Our automation team tries out new motion software on the line's own robots, and each trial stops production.
We need a small four-axis desktop servo arm, so that the same kind of moves can be tried on a bench.

1. One arm only. It should be cheap.
2. It picks flat steel blanks off the bench from above and carries them level. They are 3 mm thick, 25 to 35 mm square and weigh 15 to 30 g. Payload is 30 g at full reach.
3. Pick-up points lie 160 to 300 mm from the arm's turning axis, up to 80° either side of straight ahead. Set-down points lie 160 to 230 mm out. Blanks pass over boxes 100 mm high.
4. Its foot takes at most 80 × 80 mm of bench. Parked, it goes under a shelf at 310 mm.
5. The bench has two holes for M4 bolts, 56 mm apart.
6. Our controller has four servo outputs (50 Hz, pulses of 0.5 to 2.5 ms, three-pin plugs at 2.54 mm pitch) and a 6 V, 6 A supply. Leads may lie on the bench behind the arm. There is no compressed air.
7. A quarter turn with a blank takes 1 s at most.
8. It returns to a taught point within 5 mm.
9. Sessions last an hour, mostly moving, with holds of up to 30 s at full stretch.
10. The room is dry and heated.
11. Any drive can be changed with hand tools, without cutting a glued joint.
12. The arm weighs less than 500 g, as it travels in a tool tray.
13. Our workshop has a lathe, a mill, a laser cutter, a press brake, a welding bench, a CNC router and filament printers. Local suppliers print in resin and nylon powder, cast, mould, anodise and sell hobby parts.

# The design

## Reach, height and load

A turning base, a shoulder, an elbow and a wrist that keeps the tool plumb use up the four outputs. The tool's face lies 45.5 mm below the wrist axis and 18.5 mm ahead of it. With the shoulder 94 mm up, a blank at 300 mm puts the wrist √(281.5² + 45.5²) = 285 mm from the shoulder. Links of 162 and 164 mm give 326 mm, so the elbow stays bent. Parked, the elbow disc tops out at 94 + 162 + 22.5 = 278.5 mm.

I estimate 168 g for the upper arm, 88 g for the forearm and 16 g for the tool. With arm and tool stretched out level and loaded, the shoulder holds 9.81 × (0.168 × 0.08 + 0.088 × 0.235 + 0.016 × 0.351 + 0.030 × 0.372) = 0.50 N m.

| Axis | Needs | Stall torque | Allowed steadily (half) | Travel |
|---|---|---|---|---|
| Yaw | 0.20 N m in a 1 s quarter turn | 0.54 | 0.27 | ±90° |
| Shoulder | 0.50 N m | 1.1 | 0.55 | 61° back to 89° forward |
| Elbow | 0.15 N m level, 0.23 N m pressing a blank down | 0.54 | 0.27 | 15.5° past straight to 134.5° folded |
| Wrist | 0.07 N m, releasing a blank | 0.18 | 0.09 | 59.5° up to 90.5° down from the forearm's line |

Yaw is 0.12 N m of drag plus 0.013 kg m² × 6.3 rad/s² = 0.08 N m. A 0.54 N m servo at the shoulder would work almost at stall, so that one has metal gears and 1.1 N m.

## Choices that shape the arm

| Question | Chosen | Rejected, and why |
|---|---|---|
| Drive | A servo on each joint | Elbow servo at the shoulder with a belt: saves only 0.038 × 9.81 × 0.153 = 0.06 N m, and adds play |
| Structure | 6 mm MDF | 6 mm aluminium: two arm plates of about 5,000 mm² weigh 162 g instead of 45 g. 2 mm sheet: can't seat a 5 mm wide bearing without a housing |
| Turret support | Plastic glide ring | Bare servo shaft: takes the whole 0.5 N m tilt |
| Pick-up | Small magnet | Servo jaw or electromagnet: needs a fifth output. Suction: needs air |

## A long arm on a small foot

The yaw servo hangs shaft-up under the top plate on four threaded rods. Its front pair stands 33 mm from the axis, which sets the 72 mm square base.

The turret floor slides on an acetal ring of 48 mm. The tilt puts 0.5 / 0.024 = 21 N on the ring's rim, less the turret and arm's weight as pull on the shaft, about 18 N. At an assumed friction of 0.25 the drag is 0.25 × 21 × 0.0225 = 0.12 N m. Nuts at the servo's ears draw it down until the turret lies on the ring without shake.

The arm would tip a loose base: its whole weight, about 4.2 N, gives only 4.2 × 0.036 = 0.15 N m against 0.5. The two bench bolts are therefore essential.

## Forks at shoulder and elbow

Both joints are forks, 46 mm clear inside. One side is screwed to the servo's horn and takes all the torque. The other holds a 625 bearing on a pin behind the servo, in line with the spline. The 6 mm board gives the bearing a 5 mm seat and a 1 mm lip. The bearing floats on its pin and takes up the boards' tolerance.

The upper arm is two plates 4 mm apart, 16 mm over all. At 0.5 N m the section through its window sees 500 / 4,490 = 0.11 MPa, so seats and screws set the board's thickness, not strength.

The elbow servo is bolted by its ears. The shoulder servo's lower ear hangs below the plates' ends, so a slit plywood cradle grips its body instead.

The blocks between the forearm's plates have a slanted rear end. At full fold its lower corner passes about 1.5 mm from the upper arm; a square end, 31 mm from the axis, would strike it.

## Letting go without a fifth drive

Almost flush with the ring, a 3 × 2 mm magnet would pull an estimated 2.4 N. It sits 0.5 mm deep in its ferrule, where I estimate about 1 N, still three times a 30 g blank's weight. To let go, the arm presses the blank down with 2.5 N on the front rim of the tool's ring and rolls 40° over it. The magnet then lies 5.5 × sin 40° + 0.5 × cos 40° = 3.9 mm off the blank, where I estimate less than 0.05 N of pull against 0.15 N for the lightest blank.

A press of 1 N and the flush magnet would fail with a 25 mm blank, whose front edge lies 7 mm beyond the rim: 1 × 7 + 0.15 × 12.5 = 8.9 N mm would hold it down, while the magnet tipped it with 2.4 × 5.5 = 13.2 N mm. With 2.5 N and the sunk magnet, even a blank gripped 5 mm off its middle is held down with 2.5 × 2 + 0.15 × 12.5 = 6.9 N mm against 5.5. The wrist needs 2.5 × 24 + 5.5 = 66 N mm and the elbow, at 230 mm out, 2.5 × 106 + 5.5 = 271 N mm less about 45 for the weight of forearm and tool.

The press is set in the controller: the target height lies below the blank's top, by as much as it takes for a kitchen scale under the blank, zeroed with the blank on it, to show 255 g.

## Making one arm

| Pieces | Material | Process |
|---|---|---|
| Base, turret, arm and forearm plates; strips and blocks | MDF, 4 to 20 mm | Routed |
| Servo cradle | Birch plywood, 18 mm | Routed, cross-drilled |
| Glide ring, idler plates | Acetal | Cut from sheet on the router |
| Idler pins | Aluminium 6061-T6 | Turned, anodised |
| Tool stem and holder | PA12 | Nylon powder printing |
| Ferrule | Brass C360 | Turned |

Routing needs no tooling, which suits a single arm. Inside corners of 1.6 mm let a 3 mm bit through, and the tenon joints get corner reliefs. The tool's slanted, stepped shapes are printed. Servos, horns, bearings, screws, threaded rod, magnet and ball stud are bought.

## Leads

The elbow lead runs down the upper arm under tape. The wrist lead follows the forearm to a plug on the elbow disc, and an extension runs on between the arm plates. The extension crosses the elbow close to its axis. Behind the base the leads lie loose, since the moving joints draw them in. The yaw lead stays out of the bundle so that the others can follow the turret.

## Assembly and service

1. Hang the yaw servo, lay in the ring, fit the turret and set the servo's height. Stand this deck on its posts.
2. Clamp the cradle on the shoulder servo, then glue it into the upper arm. Bolt in the elbow servo and fit the idler plates and pins.
3. Put the cheeks on the arm, lower it into the turret and screw on the outer feet.
4. Build the forearm on the horn disc, push it on the elbow, then close it with the window rail and bearing disc.

The outer feet, window rail and bearing disc come off with screws, which frees the upper three servos. For the yaw servo, the arm is lifted out and the deck comes off its posts.

## Check against the brief

| Need | Verdict |
|---|---|
| One cheap arm | Stock board and hobby parts; not costed yet, so the parts list must be priced before release |
| 30 g at full reach | Not shown yet: 0.50 N m against 0.55 allowed rests on estimated masses and an assumed half of stall, so the shoulder servo's steady rating must be had from its maker; magnet to be tested |
| Pick 160 to 300 mm | Met: about 136 to 337 mm |
| Set down 160 to 230 mm | Reach met: to about 259 mm, where the wrist runs out of travel for the roll. Letting go is met by the sums: a 25 mm blank gripped 5 mm off its middle is held down with 6.9 N mm against 5.5. The press and the magnet's pull are to be tested, also off the blank's middle |
| 80° either side | Met: 86° on the worse side at 160 mm, as the magnet sits 10.5 mm off centre |
| Over 100 mm boxes | Met: about 157 mm under the blank at 300 mm |
| Foot, parked height | Met: 72 × 72 mm; 278.5 mm |
| Bench bolts | Met: 4.5 mm holes, 56 mm apart |
| Controller, supply | Met: four outputs, plugs at 2.54 mm; all servos stalled draw 5.1 A. That each servo turns 180° on 0.5 to 2.5 ms is to be checked in its data sheet |
| Quarter turn in 1 s | 0.20 N m against 0.27; to be tested, also whether a 30 g blank slides on the sunk magnet |
| Within 5 mm | To be tested: 1° at the shoulder is already 5.2 mm at 300 mm, and the play of all four servos has yet to be added up |
| Hour's session, 30 s holds | To be tested: only a tenth in hand, and the shoulder servo warms; if it overheats, a stronger one must go in |
| Dry room | Met: the board is left bare, and wouldn't stand damp |
| Drive changes | Met for yaw, elbow and wrist. Open for the shoulder: a new servo must match the old one's width, since glue then holds most of the cradle's legs. Work out what difference their free ends take up, or screw the cradle in |
| Under 500 g | Estimated 375 g for boards and servos, about 430 g with screws and bearings; to be weighed |

Other weak spots stay open. No joint has a brake, so the arm sinks when the supply is cut: the buyer must say whether it may, or the shoulder and elbow need balance springs. The wrist is held on one side only, so its sideways play belongs in the 5 mm test. The leads have no clip at the base, so a tug reaches the joints; one must be added, with 100 mm of slack for yaw and shoulder.

design.py (build123d, millimetres) builds the pieces and their assembly, and ends with product, the parts list, where each made piece names the folder of its shop programs. Its other words: bodies: what moves as one, the first standing still; joins: how the copies of a body hold; joints: a tree, each at 0 in the pose drawn; cables: drawn only; order: each copy with the way it comes from, and how far; show: about six seconds of the product at work; stands: false if it is held, hung or bolted down; mounted: what a wall, door or bench holds; yearly: how many are made in a year; spec: the ratings, loads, sizes and flows of such a product; drives: what moves each axis; tools: tool points with their payload. Part 1 of 2:

FILE: design.py
"""Four-axis desk arm of routed MDF plates and hobby servos: yaw, shoulder, elbow, wrist pitch."""

import math

from build123d import *


# ---- Axes and pose
SHOULDER_Z, UPPER_ARM, FOREARM = 94, 162, 164
UPPER_LEAN, FOREARM_DROP = -1, 37.5  # from upright; below level

# ---- Board and fits
BOARD, THIN_BOARD = 6, 4
CORNER = 1.6  # inside corners take a 3 mm router bit
LEAD_IN = 0.4
SERVO_PLAY, PRINT_PLAY, GLUE_GAP = 0.5, 0.5, 0.1
CLEAR_M16, CLEAR_M2, CLEAR_M25, CLEAR_TAPPING, CLEAR_M3 = 1.8, 2.2, 2.7, 2.8, 3.2
SINK_M2, SINK_M25 = 4.5, 5.6  # ISO 10642 heads
RELIEF = CORNER + 0.05  # dog bones in corners that take a square edge
NUT_H, JAM_NUT_H, WASHER_T = 2, 1.25, 0.5  # M2.5; the thin nuts work in pairs, jammed against a plate or an ear
NUT_POCKET = (6.6, 5.2)  # holds an M2.5 nut by its flats

# ---- Standard servo: 40 x 20 body, ear holes on 48 x 10, 25-tooth spline
SERVO_L, SERVO_W, SERVO_H, SERVO_R = 40, 20, 33.5, 1.2
SERVO_MID = 9  # from the shaft to the middle of the body
EAR_SPAN, EAR_W, EAR_Z, EAR_T = 54, 18.5, 24.5, 2.5
EAR_PITCH, EAR_HOLE = (48, 10), 4.4
HUMP_D, HUMP_L, HUMP_H = 18, 29, 2.5
BOSS_D, BOSS_TOP = 13, 37.5
SHAFT_FOOT, SPLINE_TOP, SPLINE = 30, 41.5, (25, 5.9, 5.4)  # teeth, tip and root diameter
CASE_SCREWS, CASE_BOSS, CASE_PILOT = (34, 14), (22, 30), 1.6  # self-tapping screws pass the lower parts of the case and hold in plain bosses in its top
CASE_SCREW_D, CASE_SCREW_L, CASE_SCREW_HEAD = 2, 30, 4  # the thread of the servo's own screws, longer by the idler plate
LEAD_Z, LEAD_PORT = 3.5, (1, 4.6)  # where the lead leaves the case; depth and width of its port
HORN_D, HORN_T, HORN_HUB_D, HORN_FOOT, HORN_TOP, HORN_CIRCLE = 21, 3, 9, 38, 43.5, 15
HORN_SEAT_D, HORN_SEAT, YAW_SEAT = HORN_D + 0.4, 1.5, 1  # pockets that centre the horns
CENTRE_HOLE = 6.2  # passes the centre screw's head, which seats on the horn and clamps no board

# ---- Micro servo, 9 g size: 22.8 x 12.2 body, ear holes 28 apart, 21-tooth spline whose top is 14 over the ears' underside
MICRO_L, MICRO_W, MICRO_H, MICRO_MID = 22.8, 12.2, 22.7, 5.5
MICRO_SPAN, MICRO_PITCH, MICRO_EAR_Z, MICRO_EAR_T = 32.4, 28, 16, 2.5
MICRO_HUMP_TOP, MICRO_FOOT, MICRO_SPLINE_TOP, MICRO_SPLINE = 26.7, 22, 30, (21, 4.8, 4.3)
MICRO_HORN_D, MICRO_HORN_T, MICRO_HORN_FOOT, MICRO_HORN_TOP, MICRO_HORN_PITCH = 15, 1.5, 27.2, 31, 11

# ---- Base
BASE, BASE_R, BASE_H, POST_PITCH = 72, 3, 48, 58
HUMP_SLOT = (31, 19)
BENCH_HOLE, BENCH_PITCH = 4.5, 56  # for M4 bolts from under the bench; a spanner reaches their nuts between the posts
BASE_POCKET_D, BASE_POCKET = 44, 3.5  # the bottom plate is hollowed from below, and stands on its rim
POST_NUT_SINK, POST_SOCKET_D = 1.6, 8  # pockets for the posts' lower nuts
POST_L, HANGER_L, HANGER_TOP = 50, 45, 49.5  # the hangers stand on the ears' pitch, where a 7 mm nut driver clears the case
YAW_SET = 0.5  # room over the yaw servo: the nuts at its ears draw it down until the turret lies on the glide ring without shake
YAW_SERVO_Z = BASE_H - BOARD - YAW_SET - SERVO_H

# ---- Turret
CHEEK_W, FORK = 36, 46  # FORK: clear width between the cheeks, and between the elbow discs; it takes servos to 43 over the spline
FLOOR_Z = YAW_SERVO_Z + HORN_TOP - YAW_SEAT
FLOOR_TOP = FLOOR_Z + BOARD
FLOOR_BULGE_D = 48
FOOT_H, FOOT_SCREW_PITCH, FOOT_SCREW_Z, FOOT_NUT_SINK = 18.5, 17, 9, 1.5
TENON, TENON_L = 20, BOARD - 0.5  # it stops short of the face that runs on the glide ring
CHEEK_AXIS = SHOULDER_Z - FLOOR_TOP

# ---- Glide ring: the arm's tilting moment, 0.5 N m, is 21 N on its rim and 18 N of pull along the yaw shaft; it then drags with 0.12 N m
GLIDE_D, GLIDE_BORE, GLIDE_T = FLOOR_BULGE_D, 42, 4  # bore and thickness
GLIDE_Z = FLOOR_Z - GLIDE_T
GLIDE_SEAT_D, GLIDE_SEAT = GLIDE_D + 0.4, BASE_H - GLIDE_Z  # the top plate's recess centres it

# ---- Idler: bearing 625 on a pin behind the servo
BEARING_BORE, BEARING_D, BEARING_W, BEARING_RING_D = 5, 16, 5, 8.5
RACE = (2.4, 0.6)  # width and depth of the inner ring's groove
BEARING_SEAT_D, BEARING_LIP_D = BEARING_D + 0.05, 13  # the bearing is glued in against the lip
IDLER_T, PIN_COLLAR_D, PIN_COLLAR, PIN_THREAD = 2, 7.5, 1, 2
PIN_D = BEARING_BORE - 0.03  # the bearing floats on it and takes up the boards' tolerance
SERVO_Y = FORK / 2 + HORN_SEAT - HORN_TOP  # underside of the shoulder and elbow servos
BEARING_Y = -FORK / 2 - BOARD + BEARING_W
PIN_L = SERVO_Y - IDLER_T - BEARING_Y + BEARING_W

# ---- Upper arm, measured from the shoulder axis
ARM_FAR = SERVO_Y + EAR_Z
ARM_NEAR = ARM_FAR - 2 * BOARD - THIN_BOARD
ARM_MID = (ARM_FAR + ARM_NEAR) / 2
ARM_TOE, ARM_HIP, ARM_TOP = (16, -1.5), (29, 10), (14.5, UPPER_ARM + 18.5)
HIP_R, TOP_R = 25, 10
WINDOW, WINDOW_AT = (27, 13.5), 49.5
SLOT_W, SLOT_X, SLOT_FOOT, SLOT_TOPS = 5, 7.5, 66, (120.5, 125)  # front, rear
STRIP_SPAN = (65, 113)
LEAD_NOTCH = (5, 2.5)  # lets the elbow servo's lead pass when the servo is pushed in
CRADLE_W, CRADLE_T, CRADLE_SPAN, CRADLE_R = 29, 18, (-18, 33.5), 2.1
CRADLE_ROOM, JAW_PAD, JAW_RAMP = SERVO_W + 0.4, -3, 3  # width between the legs above their pads; where the pads end; length of their ramps
CRADLE_SLACK = 1  # under the servo, which may be up to 40.8 long
CLAMP_AT, CLAMP_PITCH, CLAMP_SLIT, CLAMP_ROD = -14.5, 9, 4.5, 40

# ---- Forearm, measured from the elbow axis
DISC_D, BLOCK_W, NOSE_W = 45, 22.5, 24.5
BLOCK_REAR, BLOCK_FRONT = (31, 40), 60  # rear end at the upper and the lower edge
BLOCK_SCREWS_AT, BLOCK_DIAMOND, BLOCK_CLEAR, BLOCK_PILOT = 47.5, (5, 6.5), 2.4, 1.6
JIG_HOLE, JIG_HOLES = 2, [(14, 13), (40, 7.5), (40, -7.5)]
ELBOW_HORN_TURN = 35
SIDE_BLOCK_T = 7
BLOCK_SCREW_L, RAIL_SCREW_L = 22, 30  # they share the centre block's pilot holes, their tips 6 apart
RAIL_OUT = FORK / 2 - SIDE_BLOCK_T
RAIL_IN = RAIL_OUT - BOARD
NOSE, NOSE_R, NOSE_CROWN_R, NOSE_TIP_R = (171, 189), 50, 14, 3  # upper and lower end of the nose arc
RAIL_WINDOW, RAIL_WINDOW_AT = (20.5, 10), 157.5
MICRO_OPENING = (MICRO_L + 0.9, MICRO_W + SERVO_PLAY)  # long enough to pass the lead
MICRO_Y = RAIL_IN + MICRO_EAR_Z

# ---- Tool, measured from the wrist axis; the holder is drawn along its own slant
STEM_T, STEM_TOP, STEM_TIP_W, STEM_HUB_W, STEM_HUB_L = 3.5, 28, 5, 7, 8
STEM_HEAD_D, STEM_HEAD_SINK = 4.4, 2.3
STEM_PILOT = 1.3  # for the horn's thread-forming screws
STEM_Y = MICRO_Y - MICRO_HORN_TOP
TOOL_SLANT, TOOL_Y, TOOL_BEVEL = 10, -4, 1
TANG, TANG_X, TANG_END = 4, -3.5, 33
TANG_KEY, SOCKET_KEY = 1.5, 1.8  # one corner of the tang is bevelled and that of the socket filled, so the holder goes on one way only
CRANK_W, CRANK_TOP = 6, 6  # where the stem steps across to the tang
HOLDER_W, HOLDER_FRONT, HOLDER_BACK, HOLDER_WAIST = 9, 1, -10.5, -7.5
HOLDER_TOP, HOLDER_KNEE, HOLDER_HEEL = 12, (31, 34), (44.5, 43)
THUMB_AT, KNOB_AT, INSERT_D, INSERT_L = 17, 27, 4, 4
THUMB_D, THUMB_T, THUMB_L, KNOB_D, KNOB_NECK_D, KNOB_L, KNOB_STUD = 9, 2, 8, 9, 7.5, 9.5, 6
RING_X, RING_Y, RING_D, RING_H, TOOL_FACE = 18.5, -10.5, 11, 6.5, 45.5
TOE_W, TOE_SPAN, TOE_ROOT = 6, (1, 6), (5.5, -5.5)
FERRULE_D, FERRULE_H, SPIGOT_D, FERRULE_EDGE = 9.5, 7.5, 7, 0.3
MAGNET_D, MAGNET_H, MAGNET_SINK = 3, 2, 0.5  # at this depth it pulls about 1 N, three times the payload's weight; flush, it would tip small parts at release
FERRULE_BORE, FERRULE_THREAD_L = 2.05, 6  # the tap drill goes through, so that the magnet can be pushed out
BALL_D, BALL_Z, BALL_THREAD, BALL_THREAD_L = 6, 7.5, 2.5, 4

# ---- Leads
CORE_D, MICRO_CORE_D = 1.3, 0.8
PLUG, PLUG_KEY, PLUG_PITCH, PLUG_PIN = (7.9, 2.6, 14), 0.7, 2.54, (1, 6)  # three-pin servo plug; width and length of a contact
SOCKET, SOCKET_DEPTH, SOCKET_PLAY, PIN_GRIP = (10.4, 4.2, 17), 10, 0.2, 0.03  # the extension's shrouded socket
TAPE_W, TAPE_T, TAPE_L = 5.5, 0.2, 22
TIE_BORE = (4.6, 3)  # the ties bundle the two leads that come off the turret; the yaw lead stays free, so that they can follow
TIE_PLACES = [((-63, -9, 26), 35, 0), ((-86, -8, 4.5), 0, -5), ((-104, -2, 13), -30, -35)]  # place, slope, turn
RAIL_TAPES, DISC_TAPE, WRIST_PLUG_AT = (74.5, 105.5, 136.5), 36, 17
ARM_TAPE_AT, ARM_TAPE_X, ARM_LEAD_X = 61, -13.5, -19
INNER_TAPE_AT, INNER_TAPE_X = 39, -15.3  # between the upper arm's plates; it takes a tug on the wrist's extension

UP = (Align.CENTER, Align.CENTER, Align.MIN)
DOWN = (Align.CENTER, Align.CENTER, Align.MAX)


def grid(pitch, middle=(0, 0)):
    return [(middle[0] + i * pitch[0] / 2, middle[1] + k * pitch[1] / 2) for i in (-1, 1) for k in (-1, 1)]


def ring(d, count, turn=0):
    return [(d / 2 * math.cos(a), d / 2 * math.sin(a)) for a in (math.radians(turn + 360 * k / count) for k in range(count))]


def both_sides(right):
    return [*right, *((-x, y) for x, y in reversed(right))]


def near(sketch, *points):
    return [sketch.vertices().sort_by_distance((*p, 0))[0] for p in points]


def rim(part, d, z):
    return part.edges().filter_by(GeomType.CIRCLE).filter_by(lambda e: abs(2 * e.radius - d) < 1e-4 and abs(e.arc_center.Z - z) < 1e-4)


def dog_bone(x, y, toward_x, toward_y):
    """The middle of the relief for an inside corner at x, y, which opens toward those signs."""
    return (x + toward_x * CORNER / math.sqrt(2), y + toward_y * CORNER / math.sqrt(2))


def arm_half_width(at):
    return ARM_HIP[0] + (ARM_TOP[0] - ARM_HIP[0]) * (at - ARM_HIP[1]) / (ARM_TOP[1] - ARM_HIP[1])


POSTS = grid((POST_PITCH, POST_PITCH))
HANGERS = grid(EAR_PITCH, (SERVO_MID, 0))
BENCH_HOLES = [(0, s * BENCH_PITCH / 2) for s in (-1, 1)]
FOOT_SCREWS = [(s * FOOT_SCREW_PITCH / 2, FOOT_SCREW_Z) for s in (-1, 1)]
CHEEK_SCREWS = [(x, y - CHEEK_AXIS) for x, y in FOOT_SCREWS]
CASE_HOLES = grid(CASE_SCREWS, (SERVO_MID, 0))
EAR_BOLTS = grid(EAR_PITCH[::-1], (0, UPPER_ARM - SERVO_MID))
CLAMP_HOLES = [(CRADLE_T + s * CLAMP_PITCH) / 2 for s in (-1, 1)]
BLOCK_OUTLINE = [(BLOCK_FRONT, BLOCK_W / 2), (BLOCK_REAR[0], BLOCK_W / 2), (BLOCK_REAR[1], -BLOCK_W / 2), (BLOCK_FRONT, -BLOCK_W / 2)]
BLOCK_SCREWS = [(BLOCK_SCREWS_AT + i * BLOCK_DIAMOND[0], k * BLOCK_DIAMOND[1]) for i, k in ((-1, 0), (0, -1), (1, 0), (0, 1))]
MICRO_SCREWS = [(FOREARM - MICRO_MID + s * MICRO_PITCH / 2, 0) for s in (-1, 1)]
MICRO_HORN_SCREWS = [(0, s * MICRO_HORN_PITCH / 2) for s in (-1, 1)]


# ---- Base

def make_bottom_plate():
    with BuildPart() as plate:
        with BuildSketch():
            RectangleRounded(BASE, BASE, BASE_R)
        extrude(amount=BOARD)
        with Locations(Plane.XY.rotated((180, 0, 0))):
            Hole(BASE_POCKET_D / 2, BASE_POCKET)
            with Locations(*POSTS):
                CounterBoreHole(CLEAR_M25 / 2, POST_SOCKET_D / 2, POST_NUT_SINK)
        with BuildSketch(Plane.XY.offset(BOARD)), Locations(*POSTS):
            RectangleRounded(*NUT_POCKET, CORNER)
        extrude(amount=-POST_NUT_SINK, mode=Mode.SUBTRACT)
        with Locations(*HANGERS):
            Hole(CLEAR_M25 / 2)
        with Locations(*BENCH_HOLES):
            Hole(BENCH_HOLE / 2)
    return plate.part


def make_top_plate():
    with BuildPart() as plate:
        with BuildSketch():
            RectangleRounded(BASE, BASE, BASE_R)
            with Locations(((HUMP_SLOT[0] - HUMP_SLOT[1]) / 2, 0)):
                SlotOverall(*HUMP_SLOT, mode=Mode.SUBTRACT)
        extrude(amount=BOARD)
        with Locations((0, 0, BOARD)):
            Hole(GLIDE_SEAT_D / 2, GLIDE_SEAT)
        chamfer(rim(plate, GLIDE_SEAT_D, BOARD), LEAD_IN)
        with Locations(*POSTS, *HANGERS):
            Hole(CLEAR_M25 / 2)
    return plate.part


def make_glide_ring():
    """Lies loose in the top plate's recess; the turret floor slides on it."""
    with BuildPart() as glide:
        Cylinder(GLIDE_D / 2, GLIDE_T, align=UP)
        Hole(GLIDE_BORE / 2)
    return glide.part


# ---- Turret

def horn_side(blank, seat, turn=0):
    """A plate with the pocket and the five screw holes for a round horn at its origin."""
    with BuildPart() as plate:
        extrude(blank, BOARD)
        with Locations((0, 0, BOARD)):
            Hole(HORN_SEAT_D / 2, seat)
            Hole(CENTRE_HOLE / 2)
            with Locations(*ring(HORN_CIRCLE, 4, turn)):
                Hole(CLEAR_TAPPING / 2)
        chamfer(rim(plate, HORN_SEAT_D, BOARD), LEAD_IN)
    return plate.part


def bearing_side(blank):
    """A plate with the seat for a 625 bearing at its origin."""
    with BuildPart() as plate:
        extrude(blank, BOARD)
        with Locations((0, 0, BOARD)):
            CounterBoreHole(BEARING_LIP_D / 2, BEARING_SEAT_D / 2, BEARING_W)
        chamfer(rim(plate, BEARING_SEAT_D, BOARD), LEAD_IN)
    return plate.part


def make_turret_floor():
    """Drawn underside up. The mortises' end walls line the two cheeks up."""
    long, wide = TENON + 2 * GLUE_GAP, BOARD + 2 * GLUE_GAP
    with BuildSketch() as blank:
        Rectangle(CHEEK_W, FORK + 4 * BOARD)
        Circle(FLOOR_BULGE_D / 2)
        fillet(blank.vertices().filter_by(lambda v: abs(abs(v.X) - CHEEK_W / 2) < 0.01 and abs(v.Y) < FORK / 2), 2 * CORNER)
        with GridLocations(0, FORK - BOARD, 1, 2):
            Rectangle(long, wide, mode=Mode.SUBTRACT)
            with Locations(*[dog_bone(i * long / 2, k * wide / 2, -i, -k) for i in (-1, 1) for k in (-1, 1)]):
                Circle(RELIEF, mode=Mode.SUBTRACT)
    return horn_side(blank.sketch, YAW_SEAT)


def make_inner_foot():
    with BuildPart() as foot:
        with BuildSketch() as outline:
            Rectangle(CHEEK_W, FOOT_H, align=(Align.CENTER, Align.MIN))
            Rectangle(TENON, TENON_L, align=(Align.CENTER, Align.MAX))
            chamfer(outline.vertices().group_by(Axis.Y)[0], LEAD_IN)
            with Locations(*[dog_bone(i * TENON / 2, 0, i, -1) for i in (-1, 1)]):
                Circle(RELIEF, mode=Mode.SUBTRACT)  # lets the shoulders seat
        extrude(amount=BOARD)
        with BuildSketch(Plane.XY.offset(BOARD)), Locations(*FOOT_SCREWS):
            RectangleRounded(*NUT_POCKET, CORNER)
        extrude(amount=-FOOT_NUT_SINK, mode=Mode.SUBTRACT)
        with Locations(*FOOT_SCREWS):
            Hole(CLEAR_M25 / 2)
    return foot.part


def make_outer_foot():
    with BuildPart() as foot:
        Box(CHEEK_W, FOOT_H, BOARD, align=(Align.CENTER, Align.MIN, Align.MIN))
        with Locations((0, 0, BOARD)), Locations(*FOOT_SCREWS):
            CounterSinkHole(CLEAR_M25 / 2, SINK_M25 / 2, counter_sink_angle=90)
    return foot.part


def cheek_blank():
    with BuildSketch() as blank:
        Circle(CHEEK_W / 2)
        Rectangle(CHEEK_W, CHEEK_AXIS, align=(Align.CENTER, Align.MAX))
        with Locations(*CHEEK_SCREWS):
            Circle(CLEAR_M25 / 2, mode=Mode.SUBTRACT)
    return blank.sketch


def make_horn_cheek():
    return horn_side(cheek_blank(), HORN_SEAT)


def make_bearing_cheek():
    return bearing_side(cheek_blank())


# ---- Upper arm

def make_upper_arm_plate():
    with BuildPart() as plate:
        with BuildSketch() as outline:
            Polygon(*both_sides([ARM_TOE, ARM_HIP, ARM_TOP]), align=None)
            fillet(near(outline, *both_sides([ARM_HIP])), HIP_R)
            fillet(near(outline, *both_sides([ARM_TOP])), TOP_R)
            RectangleRounded(CRADLE_W + 2 * GLUE_GAP, 2 * CRADLE_SPAN[1], CRADLE_R, mode=Mode.SUBTRACT)
            with Locations((0, WINDOW_AT)):
                RectangleRounded(*WINDOW, CORNER, mode=Mode.SUBTRACT)
            for x, top in zip((SLOT_X, -SLOT_X), SLOT_TOPS):
                with Locations((x, SLOT_FOOT)):
                    RectangleRounded(SLOT_W, top - SLOT_FOOT, CORNER, align=(Align.CENTER, Align.MIN), mode=Mode.SUBTRACT)
            with Locations((0, UPPER_ARM - SERVO_MID)):
                RectangleRounded(SERVO_W + SERVO_PLAY, SERVO_L + SERVO_PLAY, CORNER, mode=Mode.SUBTRACT)
            with Locations((0, UPPER_ARM - SERVO_MID + (SERVO_L + SERVO_PLAY) / 2)):
                RectangleRounded(LEAD_NOTCH[0], 2 * LEAD_NOTCH[1], CORNER, mode=Mode.SUBTRACT)
        extrude(amount=BOARD)
        with Locations(*EAR_BOLTS):
            Hole(CLEAR_M25 / 2)
    return plate.part


def make_core_strip():
    """Fills the gap between the upper arm's plates, from a slot to the edge."""
    with BuildPart() as strip:
        with BuildSketch():
            Polygon(*[(arm_half_width(at), at) for at in STRIP_SPAN], *[(SLOT_X + SLOT_W / 2, at) for at in reversed(STRIP_SPAN)], align=None)
        extrude(amount=THIN_BOARD)
    return strip.part


def make_servo_cradle():
    """A slit collar of birch plywood. The servo's upper corners bed in its round corners, and two rods draw the pads of its legs onto the servo's lower end.

    The free legs spring to cases 19.7 to 20.3 wide, so it is clamped first and then glued into the arm. Nuts at 0.04 N m give 160 N, and 12 MPa in a leg.
    """
    foot, top = CRADLE_SPAN
    bed = math.sqrt((CRADLE_R - SERVO_R) ** 2 - (CRADLE_R - SERVO_R - (CRADLE_ROOM - SERVO_W) / 2) ** 2)
    seat = (CRADLE_ROOM / 2, SERVO_MID + SERVO_L / 2 + CRADLE_R - SERVO_R - bed)
    heel = (SERVO_W / 2, SERVO_MID - SERVO_L / 2 - CRADLE_SLACK)
    leg = [(CLAMP_SLIT / 2, foot), (CLAMP_SLIT / 2, heel[1]), heel, (SERVO_W / 2, JAW_PAD), (CRADLE_ROOM / 2, JAW_PAD + JAW_RAMP), seat]
    with BuildPart() as cradle:
        with BuildSketch() as outline:
            with Locations((0, foot)):
                Rectangle(CRADLE_W, top - foot, align=(Align.CENTER, Align.MIN))
            Polygon(*both_sides(leg), align=None, mode=Mode.SUBTRACT)
            fillet(near(outline, *both_sides([heel, seat, (CRADLE_W / 2, top)])), CRADLE_R)
        extrude(amount=CRADLE_T)
        chamfer(cradle.faces().sort_by(Axis.Z)[-1].edges(), LEAD_IN)
        with Locations(Plane.YZ), Locations(*[(CLAMP_AT, z) for z in CLAMP_HOLES]):
            Hole(CLEAR_M25 / 2)
    return cradle.part


def make_idler_plate():
    """Lies under the servo's case screws; drawn with its outer face up."""
    with BuildPart() as plate:
        with BuildSketch(), Locations((SERVO_MID, 0)):
            RectangleRounded(SERVO_L, SERVO_W, SERVO_R)
        extrude(amount=IDLER_T)
        with Locations((0, 0, IDLER_T)), Locations(*CASE_HOLES):
            CounterSinkHole(CLEAR_M2 / 2, CASE_SCREW_HEAD / 2, counter_sink_angle=90)
        with Locations(Plane.XY.rotated((180, 0, 0))):
            CounterSinkHole(CLEAR_M2 / 2, SINK_M2 / 2, counter_sink_angle=90)
    return plate.part


def make_idler_pin():
    with BuildPart() as pin:
        Cylinder(PIN_COLLAR_D / 2, PIN_COLLAR, align=UP)
        Cylinder(PIN_D / 2, PIN_L, align=UP)
        chamfer(rim(pin, PIN_D, PIN_L), LEAD_IN)
        Hole(PIN_THREAD / 2)
    return pin.part


# ---- Forearm

def disc_blank():
    with BuildSketch() as blank:
        Circle(DISC_D / 2)
        Rectangle(BLOCK_FRONT, BLOCK_W, align=(Align.MIN, Align.CENTER))
        fillet(near(blank, (DISC_D / 2, BLOCK_W / 2), (DISC_D / 2, -BLOCK_W / 2)), 2 * CORNER)
        with Locations(*BLOCK_SCREWS):
            Circle(BLOCK_CLEAR / 2, mode=Mode.SUBTRACT)
        with Locations(*JIG_HOLES):
            Circle(JIG_HOLE / 2, mode=Mode.SUBTRACT)
    return blank.sketch


def make_horn_disc():
    return horn_side(disc_blank(), HORN_SEAT, ELBOW_HORN_TURN)


def make_bearing_disc():
    return bearing_side(disc_blank())


def rail_blank(hole):
    crown, tip = (NOSE[0], NOSE_W / 2), (NOSE[1], -NOSE_W / 2)
    with BuildSketch() as blank:
        with BuildLine():
            Polyline(crown, *BLOCK_OUTLINE, tip)
            RadiusArc(crown, tip, NOSE_R)
        make_face()
        fillet(near(blank, crown), NOSE_CROWN_R)
        fillet(near(blank, tip), NOSE_TIP_R)
        with Locations(*BLOCK_SCREWS):
            Circle(hole / 2, mode=Mode.SUBTRACT)
    return blank.sketch


def make_servo_rail():
    blank = rail_blank(BLOCK_PILOT)
    with BuildPart() as rail:
        with BuildSketch():
            add(blank)
            with Locations((FOREARM - MICRO_MID, 0)):
                RectangleRounded(*MICRO_OPENING, CORNER, mode=Mode.SUBTRACT)
        extrude(amount=BOARD)
        with Locations(*MICRO_SCREWS):
            Hole(CLEAR_M16 / 2)  # bolted through, since a thread would split the board so near the opening
    return rail.part


def make_window_rail():
    """Only screwed to the centre block: it comes off with the bearing disc and frees the wrist servo."""
    blank = rail_blank(BLOCK_CLEAR)
    with BuildPart() as rail:
        with BuildSketch():
            add(blank)
            with Locations((RAIL_WINDOW_AT, 0)):
                RectangleRounded(*RAIL_WINDOW, CORNER, mode=Mode.SUBTRACT)
        extrude(amount=BOARD)
    return rail.part


def block(thickness, hole):
    """The slanted rear end clears the upper arm when the elbow folds."""
    with BuildPart() as part:
        with BuildSketch():
            Polygon(*BLOCK_OUTLINE, align=None)
        extrude(amount=thickness)
        with Locations(*BLOCK_SCREWS):
            Hole(hole / 2)
    return part.part


def make_side_block():
    return block(SIDE_BLOCK_T, BLOCK_CLEAR)


def make_centre_block():
    return block(2 * RAIL_IN, BLOCK_PILOT)


# ---- Tool: drawn with the wrist axis along z, the horn's face at z = 0 and the tool hanging toward -y

SLANT = Plane.XY.offset(STEM_Y - TOOL_Y).rotated((0, 0, TOOL_SLANT))
PLUMB = Plane((RING_X, -TOOL_FACE, STEM_Y - RING_Y), x_dir=(1, 0, 0), z_dir=(0, 1, 0))
MOUTH = Plane(SLANT.from_local_coords((TANG_X, -HOLDER_TOP, 0)), x_dir=SLANT.x_dir, z_dir=-SLANT.y_dir)


def keyed(size, key):
    """A square with a bevelled rear corner; its front side lies on the tang's."""
    with BuildSketch() as section:
        with Locations(((TANG - size) / 2, 0)):
            Rectangle(size, size)
        chamfer(near(section, (-size, size)), key)
    return section.sketch


def make_tool_stem():
    """A bar on the micro horn; it steps across below the horn and ends in a keyed tang."""
    tang = MOUTH * keyed(TANG, TANG_KEY)
    with BuildPart() as stem:
        with BuildSketch():
            Polygon(*both_sides([(STEM_HUB_W / 2, -STEM_HUB_L), (STEM_HUB_W / 2, STEM_HUB_L), (STEM_TIP_W / 2, STEM_TOP)]), align=None)
        extrude(amount=STEM_T)
        chamfer(stem.edges().filter_by(lambda e: e.center().Y > STEM_HUB_L + 1), TOOL_BEVEL)
        with BuildSketch(SLANT.offset(-TANG / 2)), Locations((TANG_X + (CRANK_W - TANG) / 2, -CRANK_TOP)):
            Rectangle(CRANK_W, HOLDER_TOP - CRANK_TOP, align=(Align.CENTER, Align.MAX))
        extrude(amount=STEM_T - SLANT.origin.Z + TANG / 2)
        extrude(tang, TANG_END - HOLDER_TOP, MOUTH.z_dir)
        chamfer(stem.faces().sort_by(Axis.Y)[0].edges(), LEAD_IN)
        Cylinder((MICRO_HORN_D + PRINT_PLAY) / 2, TANG, align=DOWN, mode=Mode.SUBTRACT)
        with Locations((0, 0, STEM_T)):
            CounterBoreHole(CLEAR_M2 / 2, STEM_HEAD_D / 2, STEM_HEAD_SINK)
        with Locations(*MICRO_HORN_SCREWS):
            Hole(STEM_PILOT / 2)
    return stem.part


def make_tool_holder():
    """Slides on the tang, which the thumb screw and the knob press on the socket's front wall; its toe carries the ring."""
    back = Plane(SLANT.from_local_coords((HOLDER_BACK, 0, 0)), x_dir=-SLANT.y_dir, z_dir=-SLANT.x_dir)
    root = Vector(TOE_ROOT[0] - RING_X, TOE_ROOT[1] - RING_Y)
    socket = MOUTH * keyed(TANG + PRINT_PLAY, SOCKET_KEY)
    with BuildPart() as holder:
        with BuildSketch(SLANT):
            Polygon((HOLDER_FRONT, -HOLDER_TOP), (HOLDER_BACK, -HOLDER_TOP), (HOLDER_BACK, -HOLDER_KNEE[0]), (HOLDER_WAIST, -HOLDER_KNEE[1]),
                    (HOLDER_WAIST, -HOLDER_HEEL[0]), (TANG_X - 1, -HOLDER_HEEL[0]), (HOLDER_FRONT, -HOLDER_HEEL[1]), align=None)
        extrude(amount=HOLDER_W / 2, both=True)
        chamfer([e for face in holder.faces().filter_by(Axis.Z) for e in face.edges()], TOOL_BEVEL)
        with BuildSketch(PLUMB.offset(TOE_SPAN[0])):
            SlotCenterPoint(root / 2, root, TOE_W)
        extrude(amount=TOE_SPAN[1] - TOE_SPAN[0])
        with Locations(PLUMB):
            Cylinder(RING_D / 2, RING_H, align=UP)
        with Locations(PLUMB.offset(RING_H)):
            CounterSinkHole(SPIGOT_D / 2 + 2 * GLUE_GAP, SPIGOT_D / 2 + 2 * GLUE_GAP + LEAD_IN, RING_H, 90)
        extrude(socket, TANG_END - HOLDER_TOP + 1, MOUTH.z_dir, mode=Mode.SUBTRACT)
        chamfer(holder.faces().filter_by(MOUTH).sort_by_distance(MOUTH.origin)[0].inner_wires()[0].edges(), LEAD_IN)
        with Locations(back), Locations((THUMB_AT, 0), (KNOB_AT, 0)):
            Hole(INSERT_D / 2, TANG_X - HOLDER_BACK)
    return holder.part


def make_ferrule():
    """Carries the pick-up magnet in its lower end; the shoulder sits on the ring."""
    with BuildPart() as ferrule:
        Cylinder(SPIGOT_D / 2, RING_H, align=UP)
        with Locations((0, 0, RING_H)):
            Cylinder(FERRULE_D / 2, FERRULE_H, align=UP)
        chamfer(rim(ferrule, FERRULE_D, RING_H + FERRULE_H) + rim(ferrule, SPIGOT_D, 0), FERRULE_EDGE)
        with Locations(Plane.XY.rotated((180, 0, 0))):
            CounterBoreHole(FERRULE_BORE / 2, (MAGNET_D + GLUE_GAP) / 2, MAGNET_H + MAGNET_SINK)
        with Locations((0, 0, RING_H + FERRULE_H)):
            Hole(BALL_THREAD / 2, FERRULE_THREAD_L)
    return ferrule.part


# ---- Bought parts

def spline_outline(teeth, tip, root):
    return [p for pair in zip(ring(tip, teeth), ring(root, teeth, 180 / teeth)) for p in pair]


def make_servo_case():
    with BuildPart() as case:
        with BuildSketch(), Locations((SERVO_MID, 0)):
            RectangleRounded(SERVO_L, SERVO_W, SERVO_R)
        extrude(amount=SERVO_H)
        with BuildSketch(Plane.XY.offset(2 * LEAD_Z), Plane.XY.offset(EAR_Z - EAR_T)), Locations((SERVO_MID, 0)):
            RectangleRounded(SERVO_L, SERVO_W, SERVO_R)
            RectangleRounded(SERVO_L - 0.5, SERVO_W - 0.5, SERVO_R - 0.25, mode=Mode.SUBTRACT)
        extrude(amount=0.3, mode=Mode.SUBTRACT)  # seams of the three-part case
        with BuildSketch(Plane.XY.offset(EAR_Z)), Locations((SERVO_MID, 0)):
            RectangleRounded(EAR_SPAN, EAR_W, SERVO_R)
            with GridLocations(*EAR_PITCH, 2, 2):
                Circle(EAR_HOLE / 2, mode=Mode.SUBTRACT)
            with GridLocations(EAR_SPAN, EAR_PITCH[1], 2, 2):
                Rectangle(EAR_HOLE, EAR_HOLE / 2, mode=Mode.SUBTRACT)
        extrude(amount=EAR_T)
        with BuildSketch(Plane.XZ), Locations((SERVO_MID, EAR_Z + EAR_T)):
            Polygon(*both_sides([(EAR_SPAN / 2 - 1, 0), (SERVO_L / 2, EAR_T)]), align=None)
        extrude(amount=0.7, both=True)  # ribs on the ears
        with BuildSketch(Plane.XY.offset(SERVO_H)), Locations(((HUMP_L - HUMP_D) / 2, 0)):
            SlotOverall(HUMP_L, HUMP_D)
        extrude(amount=HUMP_H)
        Cylinder(BOSS_D / 2, BOSS_TOP, align=UP)
        with Locations((0, 0, BOSS_TOP)):
            Hole(SPLINE[1] / 2 + 0.05, BOSS_TOP - SHAFT_FOOT)
        with Locations(*CASE_HOLES):
            Cylinder(CLEAR_M2 / 2, CASE_BOSS[0], align=UP, mode=Mode.SUBTRACT)
            Cylinder(CASE_PILOT / 2, CASE_BOSS[1], align=UP, mode=Mode.SUBTRACT)
        with Locations((SERVO_MID - SERVO_L / 2, 0, LEAD_Z)):
            Box(2 * LEAD_PORT[0], LEAD_PORT[1], LEAD_PORT[1], mode=Mode.SUBTRACT)
    return case.part


def servo_output(spline, foot, horn_foot, top, thread):
    with BuildPart() as output:
        with Locations((0, 0, foot)):
            Cylinder(spline[1] / 2, horn_foot - foot, align=UP)
        with BuildSketch(Plane.XY.offset(horn_foot)):
            Polygon(*spline_outline(*spline), align=None)
        extrude(amount=top - horn_foot)
        with Locations((0, 0, top)):
            Hole(thread / 2, 2.5 * thread)
    return output.part


def make_servo_output():
    return servo_output(SPLINE, SHAFT_FOOT, HORN_FOOT, SPLINE_TOP, 3)


def make_micro_output():
    return servo_output(MICRO_SPLINE, MICRO_FOOT, MICRO_HORN_FOOT, MICRO_SPLINE_TOP, 2)


def round_horn(d, t, hub, foot, top, spline, spline_top, centre_hole, holes, hole):
    with BuildPart() as horn:
        with Locations((0, 0, top)):
            Cylinder(d / 2, t, align=DOWN)
            Cylinder(hub / 2, top - foot, align=DOWN)
        with BuildSketch(Plane.XY.offset(foot)):
            Polygon(*spline_outline(*spline), align=None)
        extrude(amount=spline_top - foot, mode=Mode.SUBTRACT)
        with Locations((0, 0, top)):
            Hole(centre_hole / 2)
            with Locations(*holes):
                Hole(hole / 2)
    return horn.part


def make_horn():
    return round_horn(HORN_D, HORN_T, HORN_HUB_D, HORN_FOOT, HORN_TOP, SPLINE, SPLINE_TOP, CLEAR_M3, ring(HORN_CIRCLE, 4), 2)


def make_micro_horn():
    return round_horn(MICRO_HORN_D, MICRO_HORN_T, 6.8, MICRO_HORN_FOOT, MICRO_HORN_TOP, MICRO_SPLINE, MICRO_SPLINE_TOP, CLEAR_M2, MICRO_HORN_SCREWS, CLEAR_M16)


def make_micro_case():
    with BuildPart() as case:
        with BuildSketch(), Locations((MICRO_MID, 0)):
            RectangleRounded(MICRO_L, MICRO_W, SERVO_R)
        extrude(amount=MICRO_H)
        with BuildSketch(Plane.XY.offset(MICRO_EAR_Z)), Locations((MICRO_MID, 0)):
            RectangleRounded(MICRO_SPAN, MICRO_W, SERVO_R)
            with GridLocations(MICRO_PITCH, 0, 2, 1):
                Circle(1, mode=Mode.SUBTRACT)
        extrude(amount=MICRO_EAR_T)
        with BuildSketch(Plane.XY.offset(MICRO_H)):
            Circle(MICRO_L / 2 - MICRO_MID - 0.2)
            with Locations((MICRO_MID + 0.5, 0)):
                Circle(MICRO_MID / 2)
        extrude(amount=MICRO_HUMP_TOP - MICRO_H)
        with Locations((0, 0, MICRO_HUMP_TOP)):
            Hole(MICRO_SPLINE[1] / 2 + 0.05, MICRO_HUMP_TOP - MICRO_FOOT)
    return case.part


def turned(profile):
    with BuildPart() as part:
        with BuildSketch(Plane.XZ):
            Polygon(*profile, align=None)
        revolve(axis=Axis.Z)
    return part.part


def tube(bore, d, length):
    return turned([(bore / 2, 0), (d / 2, 0), (d / 2, length), (bore / 2, length)])


def pan_screw(d, length, head_d, head_h, point=(0.38, 0.12)):
    """Pan head with a cross recess; point: its end radius and its length, in diameters."""
    with BuildPart() as screw:
        with BuildSketch(Plane.XZ):
            with BuildLine():
                Polyline((0.28 * head_d, head_h), (0, head_h), (0, -length), (point[0] * d, -length), (d / 2, point[1] * d - length), (d / 2, 0), (head_d / 2, 0), (head_d / 2, 0.45 * head_h))
                RadiusArc((0.28 * head_d, head_h), (head_d / 2, 0.45 * head_h), 0.7 * head_h)
            make_face()
        revolve(axis=Axis.Z)
        with Locations((0, 0, head_h)):
            Box(0.95 * d, 0.22 * d, 0.55 * head_h, align=DOWN, mode=Mode.SUBTRACT)
            Box(0.22 * d, 0.95 * d, 0.55 * head_h, align=DOWN, mode=Mode.SUBTRACT)
    return screw.part


def tapping_screw(d, length):
    return pan_screw(d, length, 1.9 * d, 0.83 * d, point=(0.1, 0.8))


def sunk_screw(d, length, head_d):
    with BuildPart() as screw:
        with BuildSketch(Plane.XZ):
            Polygon((0, -length), (0.4 * d, -length), (d / 2, 0.1 * d - length), (d / 2, (d - head_d) / 2), (head_d / 2, 0), (0, 0), align=None)
        revolve(axis=Axis.Z)
        with BuildSketch():
            RegularPolygon(0.3 * d, 6, major_radius=False)
        extrude(amount=-0.4 * d, mode=Mode.SUBTRACT)
    return screw.part


def make_case_screw():
    """Countersunk and self-tapping, with a cross recess."""
    d, length, head_d = CASE_SCREW_D, CASE_SCREW_L, CASE_SCREW_HEAD
    with BuildPart() as screw:
        with BuildSketch(Plane.XZ):
            Polygon((0, -length), (0.3 * d, -length), (d / 2, 0.4 * d - length), (d / 2, (d - head_d) / 2), (head_d / 2, 0), (0, 0), align=None)
        revolve(axis=Axis.Z)
        Box(0.95 * d, 0.22 * d, 0.4 * d, align=DOWN, mode=Mode.SUBTRACT)
        Box(0.22 * d, 0.95 * d, 0.4 * d, align=DOWN, mode=Mode.SUBTRACT)
    return screw.part


def make_nut(d, height):
    with BuildPart() as nut:
        with BuildSketch():
            RegularPolygon(d, 6, major_radius=False)
            Circle(d / 2, mode=Mode.SUBTRACT)
        extrude(amount=height)
    return nut.part


def threaded_rod(d, length):
    return turned([(0, -length), (0.38 * d, -length), (d / 2, 0.12 * d - length), (d / 2, 0), (0, 0)])


def make_insert():
    return turned([(1.5, -INSERT_L), (INSERT_D / 2, -INSERT_L), (INSERT_D / 2, 0), (1.5, 0)])


def race(radius, width):
    """The groove in which the balls hold the inner ring, from the lower to the upper side."""
    low, high = (BEARING_W - width) / 2, (BEARING_W + width) / 2
    return [(radius, low), (radius - RACE[1], low), (radius - RACE[1], high), (radius, high)]


def make_bearing_outer():
    inner, outer, seal = BEARING_RING_D / 2 + 0.05, BEARING_D / 2, BEARING_D / 2 - 1.2
    return turned([(inner, 0.3), (seal, 0.3), (seal, 0), (outer - 0.3, 0), (outer, 0.3), (outer, BEARING_W - 0.3), (outer - 0.3, BEARING_W),
                   (seal, BEARING_W), (seal, BEARING_W - 0.3), (inner, BEARING_W - 0.3), *reversed(race(inner, RACE[0] - 0.06))])


def make_bearing_inner():
    bore, outer = BEARING_BORE / 2, BEARING_RING_D / 2
    return turned([(bore, 0), (outer, 0), *race(outer, RACE[0]), (outer, BEARING_W), (bore, BEARING_W)])


def make_thumb_screw():
    return turned([(0, -THUMB_L), (1.2, -THUMB_L), (1.5, 0.3 - THUMB_L), (1.5, 0), (THUMB_D / 2 - 0.3, 0), (THUMB_D / 2, 0.3), (THUMB_D / 2, THUMB_T - 0.3),
                   (THUMB_D / 2 - 0.3, THUMB_T), (0, THUMB_T)])


def make_knob():
    return turned([(0, -KNOB_STUD), (1.2, -KNOB_STUD), (1.5, 0.3 - KNOB_STUD), (1.5, 0), (KNOB_NECK_D / 2, 0), (KNOB_NECK_D / 2, KNOB_L - 5), (KNOB_D / 2, KNOB_L - 3.5),
                   (KNOB_D / 2, KNOB_L - 0.6), (KNOB_D / 2 - 0.6, KNOB_L), (0, KNOB_L)])


def make_ball_stud():
    with BuildPart() as stud:
        Cylinder(BALL_THREAD / 2, BALL_THREAD_L, align=DOWN)
        with BuildSketch():
            RegularPolygon(2, 6, major_radius=False)
        extrude(amount=1.2)
        Cylinder(1.4, BALL_Z, align=UP)
        with Locations((0, 0, BALL_Z)):
            Sphere(BALL_D / 2)
    return stud.part


def plug_outline(play=0):
    """Two corners are bevelled as a key."""
    with BuildSketch() as outline:
        Rectangle(PLUG[0] + play, PLUG[1] + play)
        chamfer(outline.vertices().group_by(Axis.Y)[-1], PLUG_KEY)
    return outline.sketch


def make_plug():
    """The lead enters at z = 0."""
    outline = plug_outline()
    with BuildPart() as plug:
        extrude(outline, PLUG[2])
        with Locations((0, 0, PLUG[2])), GridLocations(PLUG_PITCH, 0, 3, 1):
            Box(PLUG_PIN[0], PLUG_PIN[0], PLUG_PIN[1], align=DOWN, mode=Mode.SUBTRACT)
    return plug.part


def make_socket():
    """A shroud round three pins; its mouth is at z = 0."""
    mouth = plug_outline(SOCKET_PLAY)
    with BuildPart() as socket:
        Box(*SOCKET, align=UP)
        extrude(mouth, SOCKET_DEPTH, mode=Mode.SUBTRACT)
        with Locations((0, 0, SOCKET_DEPTH)), GridLocations(PLUG_PITCH, 0, 3, 1):
            Box(PLUG_PIN[0] + PIN_GRIP, PLUG_PIN[0] + PIN_GRIP, PLUG_PIN[1] - 0.5, align=DOWN)  # the pins are one with it, and fill the plug's contacts
    return socket.part


def make_tape(core, at=0):
    """A strip along x that is stuck on z = 0 and arches over a flat lead."""
    half, high = 1.5 * core + 0.2, core + 0.15
    under = [(-TAPE_L / 2, 0), (at - half - high, 0), (at - half, high), (at + half, high), (at + half + high, 0), (TAPE_L / 2, 0)]
    with BuildPart() as tape:
        with BuildSketch(Plane.XZ):
            Polygon(*under, *[(x, z + TAPE_T) for x, z in reversed(under)], align=None)
        extrude(amount=TAPE_W / 2, both=True)
    return tape.part


def make_tie():
    with BuildPart() as tie:
        with BuildSketch(Plane.YZ):
            RectangleRounded(TIE_BORE[0] + 4 * TAPE_T, TIE_BORE[1] + 4 * TAPE_T, 1)
            RectangleRounded(*TIE_BORE, 0.6, mode=Mode.SUBTRACT)
        extrude(amount=TAPE_W / 2, both=True)
    return tie.part


# ---- Frames of the links. In each, x points forward and y across; NEAR and FAR turn a piece's z to -y and +y.
TURRET = Pos(0, 0, FLOOR_TOP)
SHOULDER = Pos(0, 0, SHOULDER_Z)
UPPER = SHOULDER * Rot(0, UPPER_LEAN, 0)
FORE = Pos((UPPER * Pos(0, 0, UPPER_ARM)).position) * Rot(0, FOREARM_DROP, 0)
WRIST = Pos((FORE * Pos(FOREARM, 0, 0)).position)
NEAR, FAR, UNDER = Rot(90, 0, 0), Rot(-90, 0, 0), Rot(180, 0, 0)
AHEAD, BEHIND = Rot(0, 90, 0), Rot(0, -90, 0)

YAW_SERVO = Pos(0, 0, YAW_SERVO_Z)
SHOULDER_SERVO = UPPER * Pos(0, SERVO_Y, 0) * FAR * Rot(0, 0, -90)
ELBOW_SERVO = UPPER * Pos(0, SERVO_Y, UPPER_ARM) * FAR * Rot(0, 0, 90)
MICRO_SERVO = FORE * Pos(FOREARM, MICRO_Y, 0) * NEAR * Rot(0, 0, 180)
HORNS = [YAW_SERVO, SHOULDER * Pos(0, SERVO_Y, 0) * FAR, FORE * Pos(0, SERVO_Y, 0) * FAR * Rot(0, 0, -ELBOW_HORN_TURN)]
HORN_FACES = [horn * Pos(0, 0, HORN_TOP + BOARD - seat) for horn, seat in zip(HORNS, (YAW_SEAT, HORN_SEAT, HORN_SEAT))]
MICRO_HORN = WRIST * Pos(0, MICRO_Y, 0) * NEAR
IDLERS = [servo * UNDER for servo in (SHOULDER_SERVO, ELBOW_SERVO)]
BEARINGS = [frame * Pos(0, BEARING_Y, 0) * NEAR for frame in (SHOULDER, FORE)]
FEET = [TURRET * Rot(0, 0, turn) for turn in (0, 180)]
CLAMPS = [UPPER * Pos(0, ARM_FAR - y, CLAMP_AT) for y in CLAMP_HOLES]
TOOL = WRIST * Pos(0, STEM_Y, 0) * NEAR
TOOL_SCREWS = [TOOL * SLANT.location * Pos(0, -at, 0) * BEHIND for at in (THUMB_AT, KNOB_AT)]
FERRULE = TOOL * PLUMB.location
WRIST_PLUG = FORE * Pos(WRIST_PLUG_AT + PLUG[2], FORK / 2 + BOARD + SOCKET[1] / 2, 0) * BEHIND
WRIST_SOCKET = WRIST_PLUG * Pos(0, 0, PLUG[2] - SOCKET_DEPTH)
ELBOW_PLUG = Pos(-42, -9, 23) * Rot(0, 0, 40) * UNDER
YAW_PLUG, SHOULDER_PLUG, EXTENSION_PLUG = (Pos(at) * Rot(0, 0, turn) * FAR for at, turn in (((-118, 9, 14), 42), ((-62, 22, 20), -20), ((-118, 10, 17.7), 42)))
TIES = [Pos(at) * Rot(0, 0, turn) * Rot(0, -slope, 0) for at, slope, turn in TIE_PLACES]

if __name__ == "__main__":
    case, output, horn = make_servo_case(), make_servo_output(), make_horn()
    inner_foot, outer_foot, arm_plate, side_block = make_inner_foot(), make_outer_foot(), make_upper_arm_plate(), make_side_block()
    core_strip, idler_plate, idler_pin = make_core_strip(), make_idler_plate(), make_idler_pin()
    outer_ring, inner_ring = make_bearing_outer(), make_bearing_inner()
    nut, jam_nut, washer, spacer = make_nut(2.5, NUT_H), make_nut(2.5, JAM_NUT_H), tube(CLEAR_M25, 6, WASHER_T), tube(CLEAR_M25, 5, THIN_BOARD)
    post, hanger, clamp_rod = (threaded_rod(2.5, length) for length in (POST_L, HANGER_L, CLAMP_ROD))
    foot_screw, case_screw, pin_screw = sunk_screw(2.5, 20, SINK_M25), make_case_screw(), sunk_screw(2, 6, SINK_M2)
    centre_screw, ear_screw, stem_screw = pan_screw(3, 8, 5.6, 2.4), pan_screw(2.5, 25, 5, 2.1), pan_screw(2, 6, 4, 1.6)
    horn_screw, block_screw, rail_screw = tapping_screw(2.6, 9.5), tapping_screw(2.2, BLOCK_SCREW_L), tapping_screw(2.2, RAIL_SCREW_L)
    micro_screw, micro_horn_screw, micro_nut = pan_screw(1.6, 12, 3.2, 1.3), tapping_screw(1.6, 5), make_nut(1.6, 1.3)
    insert, tape, plug, tie = make_insert(), make_tape(MICRO_CORE_D), make_plug(), make_tie()
    deck, ear = BASE_H - BOARD, YAW_SERVO_Z + EAR_Z

    assembly = Compound(children=[
        Pos(0, 0, 0) * make_bottom_plate(),  # Bottom plate-1
        Pos(0, 0, deck) * make_top_plate(),  # Top plate-1
        Pos(0, 0, GLIDE_Z) * make_glide_ring(),  # Glide ring-1
        *[Pos(x, y, 0.1) * UNDER * post for x, y in POSTS],  # Post
        *[Pos(x, y, z) * jam_nut for z in (BOARD - POST_NUT_SINK, POST_NUT_SINK - JAM_NUT_H, deck - JAM_NUT_H, BASE_H) for x, y in POSTS],  # Jam nut
        *[Pos(x, y, HANGER_TOP) * hanger for x, y in HANGERS],  # Hanger
        *[Pos(x, y, z) * Rot(0, 0, 30) * jam_nut for (x, y), z in zip(HANGERS, (GLIDE_Z, GLIDE_Z, BASE_H, BASE_H))],  # Jam nut
        *[Pos(x, y, z) * Rot(0, 0, 30) * jam_nut for z in (deck - JAM_NUT_H, ear + EAR_T + WASHER_T, ear - WASHER_T - JAM_NUT_H) for x, y in HANGERS],  # Jam nut
        *[Pos(x, y, z) * washer for z in (ear + EAR_T, ear - WASHER_T) for x, y in HANGERS],  # Washer
        YAW_SERVO * case,  # Yaw servo case-1
        HORNS[0] * output,  # Yaw servo output-1
        SHOULDER_SERVO * case,  # Shoulder servo case-1
        HORNS[1] * output,  # Shoulder servo output-1
        ELBOW_SERVO * case,  # Elbow servo case-1
        HORNS[2] * output,  # Elbow servo output-1
        *[place * horn for place in HORNS],  # Horn
        *[HORN_FACES[0] * Pos(x, y) * horn_screw for x, y in ring(HORN_CIRCLE, 4)],  # Floor screw
        HORNS[0] * Pos(0, 0, HORN_TOP) * centre_screw,  # Yaw screw-1
        *[face * Pos(x, y) * horn_screw for face in HORN_FACES[1:] for x, y in ring(HORN_CIRCLE, 4)],  # Horn screw
        *[place * Pos(0, 0, HORN_TOP) * centre_screw for place in HORNS[1:]],  # Centre screw
        TURRET * UNDER * make_turret_floor(),  # Turret floor-1
        *[foot * Pos(0, FORK / 2, 0) * NEAR * inner_foot for foot in FEET],  # Inner foot
        *[foot * Pos(0, FORK / 2 + BOARD, 0) * Rot(0, 0, 180) * NEAR * outer_foot for foot in FEET],  # Outer foot
        *[foot * Pos(x, FORK / 2 + 2 * BOARD, z) * FAR * foot_screw for foot in FEET for x, z in FOOT_SCREWS],  # Foot screw
        *[foot * Pos(x, FORK / 2 - BOARD + FOOT_NUT_SINK, z) * NEAR * nut for foot in FEET for x, z in FOOT_SCREWS],  # Nut
        SHOULDER * Pos(0, FORK / 2 + BOARD, 0) * NEAR * make_horn_cheek(),  # Horn cheek-1
        SHOULDER * Pos(0, -FORK / 2, 0) * NEAR * make_bearing_cheek(),  # Bearing cheek-1
        *[place * outer_ring for place in BEARINGS],  # Bearing outer ring
        *[place * inner_ring for place in BEARINGS],  # Bearing inner ring
        *[UPPER * Pos(0, y, 0) * NEAR * arm_plate for y in (ARM_FAR, ARM_NEAR + BOARD)],  # Upper arm plate
        *[UPPER * Pos(0, ARM_MID, 0) * Rot(0, 0, turn) * Pos(0, THIN_BOARD / 2, 0) * NEAR * core_strip for turn in (0, 180)],  # Core strip
        UPPER * Pos(0, ARM_FAR - CRADLE_T, 0) * Rot(0, 0, 180) * NEAR * make_servo_cradle(),  # Servo cradle-1
        *[place * BEHIND * Pos(0, 0, CRADLE_W / 2 + 3) * clamp_rod for place in CLAMPS],  # Clamp rod
        *[place * way * Pos(0, 0, CRADLE_W / 2) * washer for way in (BEHIND, AHEAD) for place in CLAMPS],  # Washer
        *[place * way * Pos(0, 0, CRADLE_W / 2 + WASHER_T) * nut for way in (BEHIND, AHEAD) for place in CLAMPS],  # Nut
        *[UPPER * Pos(x, ARM_FAR + EAR_T + WASHER_T, z) * FAR * ear_screw for x, z in EAR_BOLTS],  # Ear screw
        *[UPPER * Pos(x, y, z) * NEAR * washer for y in (ARM_FAR + EAR_T + WASHER_T, ARM_NEAR) for x, z in EAR_BOLTS],  # Washer
        *[UPPER * Pos(x, ARM_FAR - BOARD, z) * NEAR * spacer for x, z in EAR_BOLTS],  # Spacer

        *[UPPER * Pos(x, ARM_NEAR - WASHER_T, z) * NEAR * nut for x, z in EAR_BOLTS],  # Nut
        *[place * idler_plate for place in IDLERS],  # Idler plate
        *[place * Pos(0, 0, IDLER_T) * idler_pin for place in IDLERS],  # Idler pin
        *[place * UNDER * pin_screw for place in IDLERS],  # Pin screw
        *[place * Pos(x, y, IDLER_T) * case_screw for place in IDLERS for x, y in CASE_HOLES],  # Case screw
        FORE * Pos(0, FORK / 2 + BOARD, 0) * NEAR * make_horn_disc(),  # Horn disc-1
        FORE * Pos(0, -FORK / 2, 0) * NEAR * make_bearing_disc(),  # Bearing disc-1
        FORE * Pos(0, RAIL_OUT, 0) * NEAR * make_servo_rail(),  # Servo rail-1
        FORE * Pos(0, -RAIL_IN, 0) * NEAR * make_window_rail(),  # Window rail-1
        *[FORE * Pos(0, y, 0) * NEAR * side_block for y in (FORK / 2, -RAIL_OUT)],  # Side block
        FORE * Pos(0, RAIL_IN, 0) * NEAR * make_centre_block(),  # Centre block-1
        *[FORE * Pos(x, FORK / 2 + BOARD, z) * FAR * block_screw for x, z in BLOCK_SCREWS],  # Block screw
        *[FORE * Pos(x, -FORK / 2 - BOARD, z) * NEAR * rail_screw for x, z in BLOCK_SCREWS],  # Rail screw
        MICRO_SERVO * make_micro_case(),  # Micro servo case-1
        MICRO_HORN * make_micro_output(),  # Micro servo output-1
        MICRO_HORN * make_micro_horn(),  # Micro horn-1
        *[FORE * Pos(x, RAIL_OUT, z) * FAR * micro_screw for x, z in MICRO_SCREWS],  # Micro screw
        *[FORE * Pos(x, RAIL_IN - MICRO_EAR_T, z) * NEAR * Rot(0, 0, 30) * micro_nut for x, z in MICRO_SCREWS],  # Micro nut
        *[TOOL * Pos(x, y, -MICRO_HORN_T) * UNDER * micro_horn_screw for x, y in MICRO_HORN_SCREWS],  # Micro horn screw
        TOOL * make_tool_stem(),  # Tool stem-1
        TOOL * Pos(0, 0, STEM_T - STEM_HEAD_SINK) * stem_screw,  # Stem screw-1
        TOOL * make_tool_holder(),  # Tool holder-1
        *[place * Pos(0, 0, -HOLDER_BACK) * insert for place in TOOL_SCREWS],  # Insert
        TOOL_SCREWS[0] * Pos(0, 0, TANG / 2 - TANG_X + THUMB_L) * make_thumb_screw(),  # Thumb screw-1
        TOOL_SCREWS[1] * Pos(0, 0, TANG / 2 - TANG_X + KNOB_STUD) * make_knob(),  # Knob-1
        FERRULE * make_ferrule(),  # Ferrule-1
        FERRULE * Pos(0, 0, MAGNET_SINK) * turned([(0, 0), (MAGNET_D / 2, 0), (MAGNET_D / 2, MAGNET_H), (0, MAGNET_H)]),  # Magnet-1
        FERRULE * Pos(0, 0, RING_H + FERRULE_H) * make_ball_stud(),  # Ball stud-1
        *[FORE * Pos(x, y, 0) * FAR * Rot(0, 0, 90) * tape for x, y in [(DISC_TAPE, FORK / 2 + BOARD), *((x, RAIL_OUT) for x in RAIL_TAPES)]],  # Tape
        UPPER * Pos(INNER_TAPE_X, ARM_FAR - BOARD, INNER_TAPE_AT) * NEAR * tape,  # Tape-5
        UPPER * Pos(ARM_TAPE_X, ARM_NEAR, ARM_TAPE_AT) * NEAR * make_tape(CORE_D, ARM_LEAD_X - ARM_TAPE_X),  # Arm tape-1
        *[place * plug for place in (WRIST_PLUG, ELBOW_PLUG, SHOULDER_PLUG, YAW_PLUG, EXTENSION_PLUG)],  # Plug
        WRIST_SOCKET * make_socket(),  # Socket-1
        *[place * tie for place in TIES],  # Tie
    ])


def each(piece, first, last=None):
    """The copies first to last of a piece; with one number, so many from the first."""
    return [f"{piece}-{k}" for k in (range(first, last + 1) if last else range(1, first + 1))]


def spot(frame, x=0, y=0, z=0):
    return [round(v, 3) for v in (frame * Pos(x, y, z)).position]


def thread(d, pitch, start, end, male=False):
    return {"male": male, "d": d, "pitch": pitch, "from": list(start), "to": list(end)}


def made(name, material="MDF", finish="MDF", **more):
    return {name: {"folder": name.lower().replace(" ", "_"), "material": material, "finish": finish, **more}}


def plated(size):
    return {"bought": size, "finish": "zinc steel"}


def lead(d, colours, way):
    """One cable for each core of a flat lead. way: body, frame, point, and the direction in which the cores lie side by side."""
    points = [Vector(spot(frame, *at)) for _, frame, at, _ in way]
    steps = [b - a for a, b in zip(points, points[1:])]
    heads = [(a / a.dot(a) + b / b.dot(b)).normalized() for a, b in zip([steps[0], *steps], [*steps, steps[-1]])]
    sides = [Vector(spot(frame, *across)) - frame.position for _, frame, _, across in way]
    sides = [(side - head * side.dot(head)).normalized() for side, head in zip(sides, heads)]
    return [{"d": d, "finish": colour, "through": [[stop[0], [round(v, 2) for v in p + side * d * k], [round(v, 3) for v in head]]
                                                   for stop, p, side, head in zip(way, points, sides, heads)]} for k, colour in zip((-1, 0, 1), colours)]


def along(body, frame, across, *points):
    return [(body, frame, at, across) for at in points]


def trail(layer):
    """Down to the table, where the leads lie loose; layer: a lead's place in the stack, counted from the middle of the tie."""
    lift = layer * (CORE_D + 0.1)
    first, *rest = (along("base", tie, Y, (TAPE_W / 2 + 1, 0, lift), (-TAPE_W / 2 - 1, 0, lift)) for tie in TIES)
    return [*first, ("base", WORLD, (-74.5 - lift, -9, 13 + lift), Y), *rest[0], *rest[1]]


def into(plug):
    return along("base", plug, X, (0, 0, -5), (0, 0, 0))


def put(way, travel, *copies):
    return {"put": list(copies), "from": list(way), "travel": travel}


def reach(yaw, out, high, tilt=0):
    """Joint values that bring the front rim of the tool's ring so far out from the yaw axis and so high over the table; tilt leans the tool forward."""
    wrist = Vector(out, 0, high - SHOULDER_Z) - Vector(RING_X + RING_D / 2, 0, -TOOL_FACE).rotate(Axis.Y, tilt)
    lean = math.atan2(wrist.X, wrist.Z) - math.acos((UPPER_ARM ** 2 + wrist.length ** 2 - FOREARM ** 2) / (2 * UPPER_ARM * wrist.length))
    between = math.acos((UPPER_ARM ** 2 + FOREARM ** 2 - wrist.length ** 2) / (2 * UPPER_ARM * FOREARM))
    shoulder, elbow = math.degrees(lean) - UPPER_LEAN, 90 - math.degrees(between) + UPPER_LEAN - FOREARM_DROP
    return {"yaw": yaw, "shoulder": round(shoulder, 1), "elbow": round(elbow, 1), "wrist": round(tilt - shoulder - elbow, 1)}
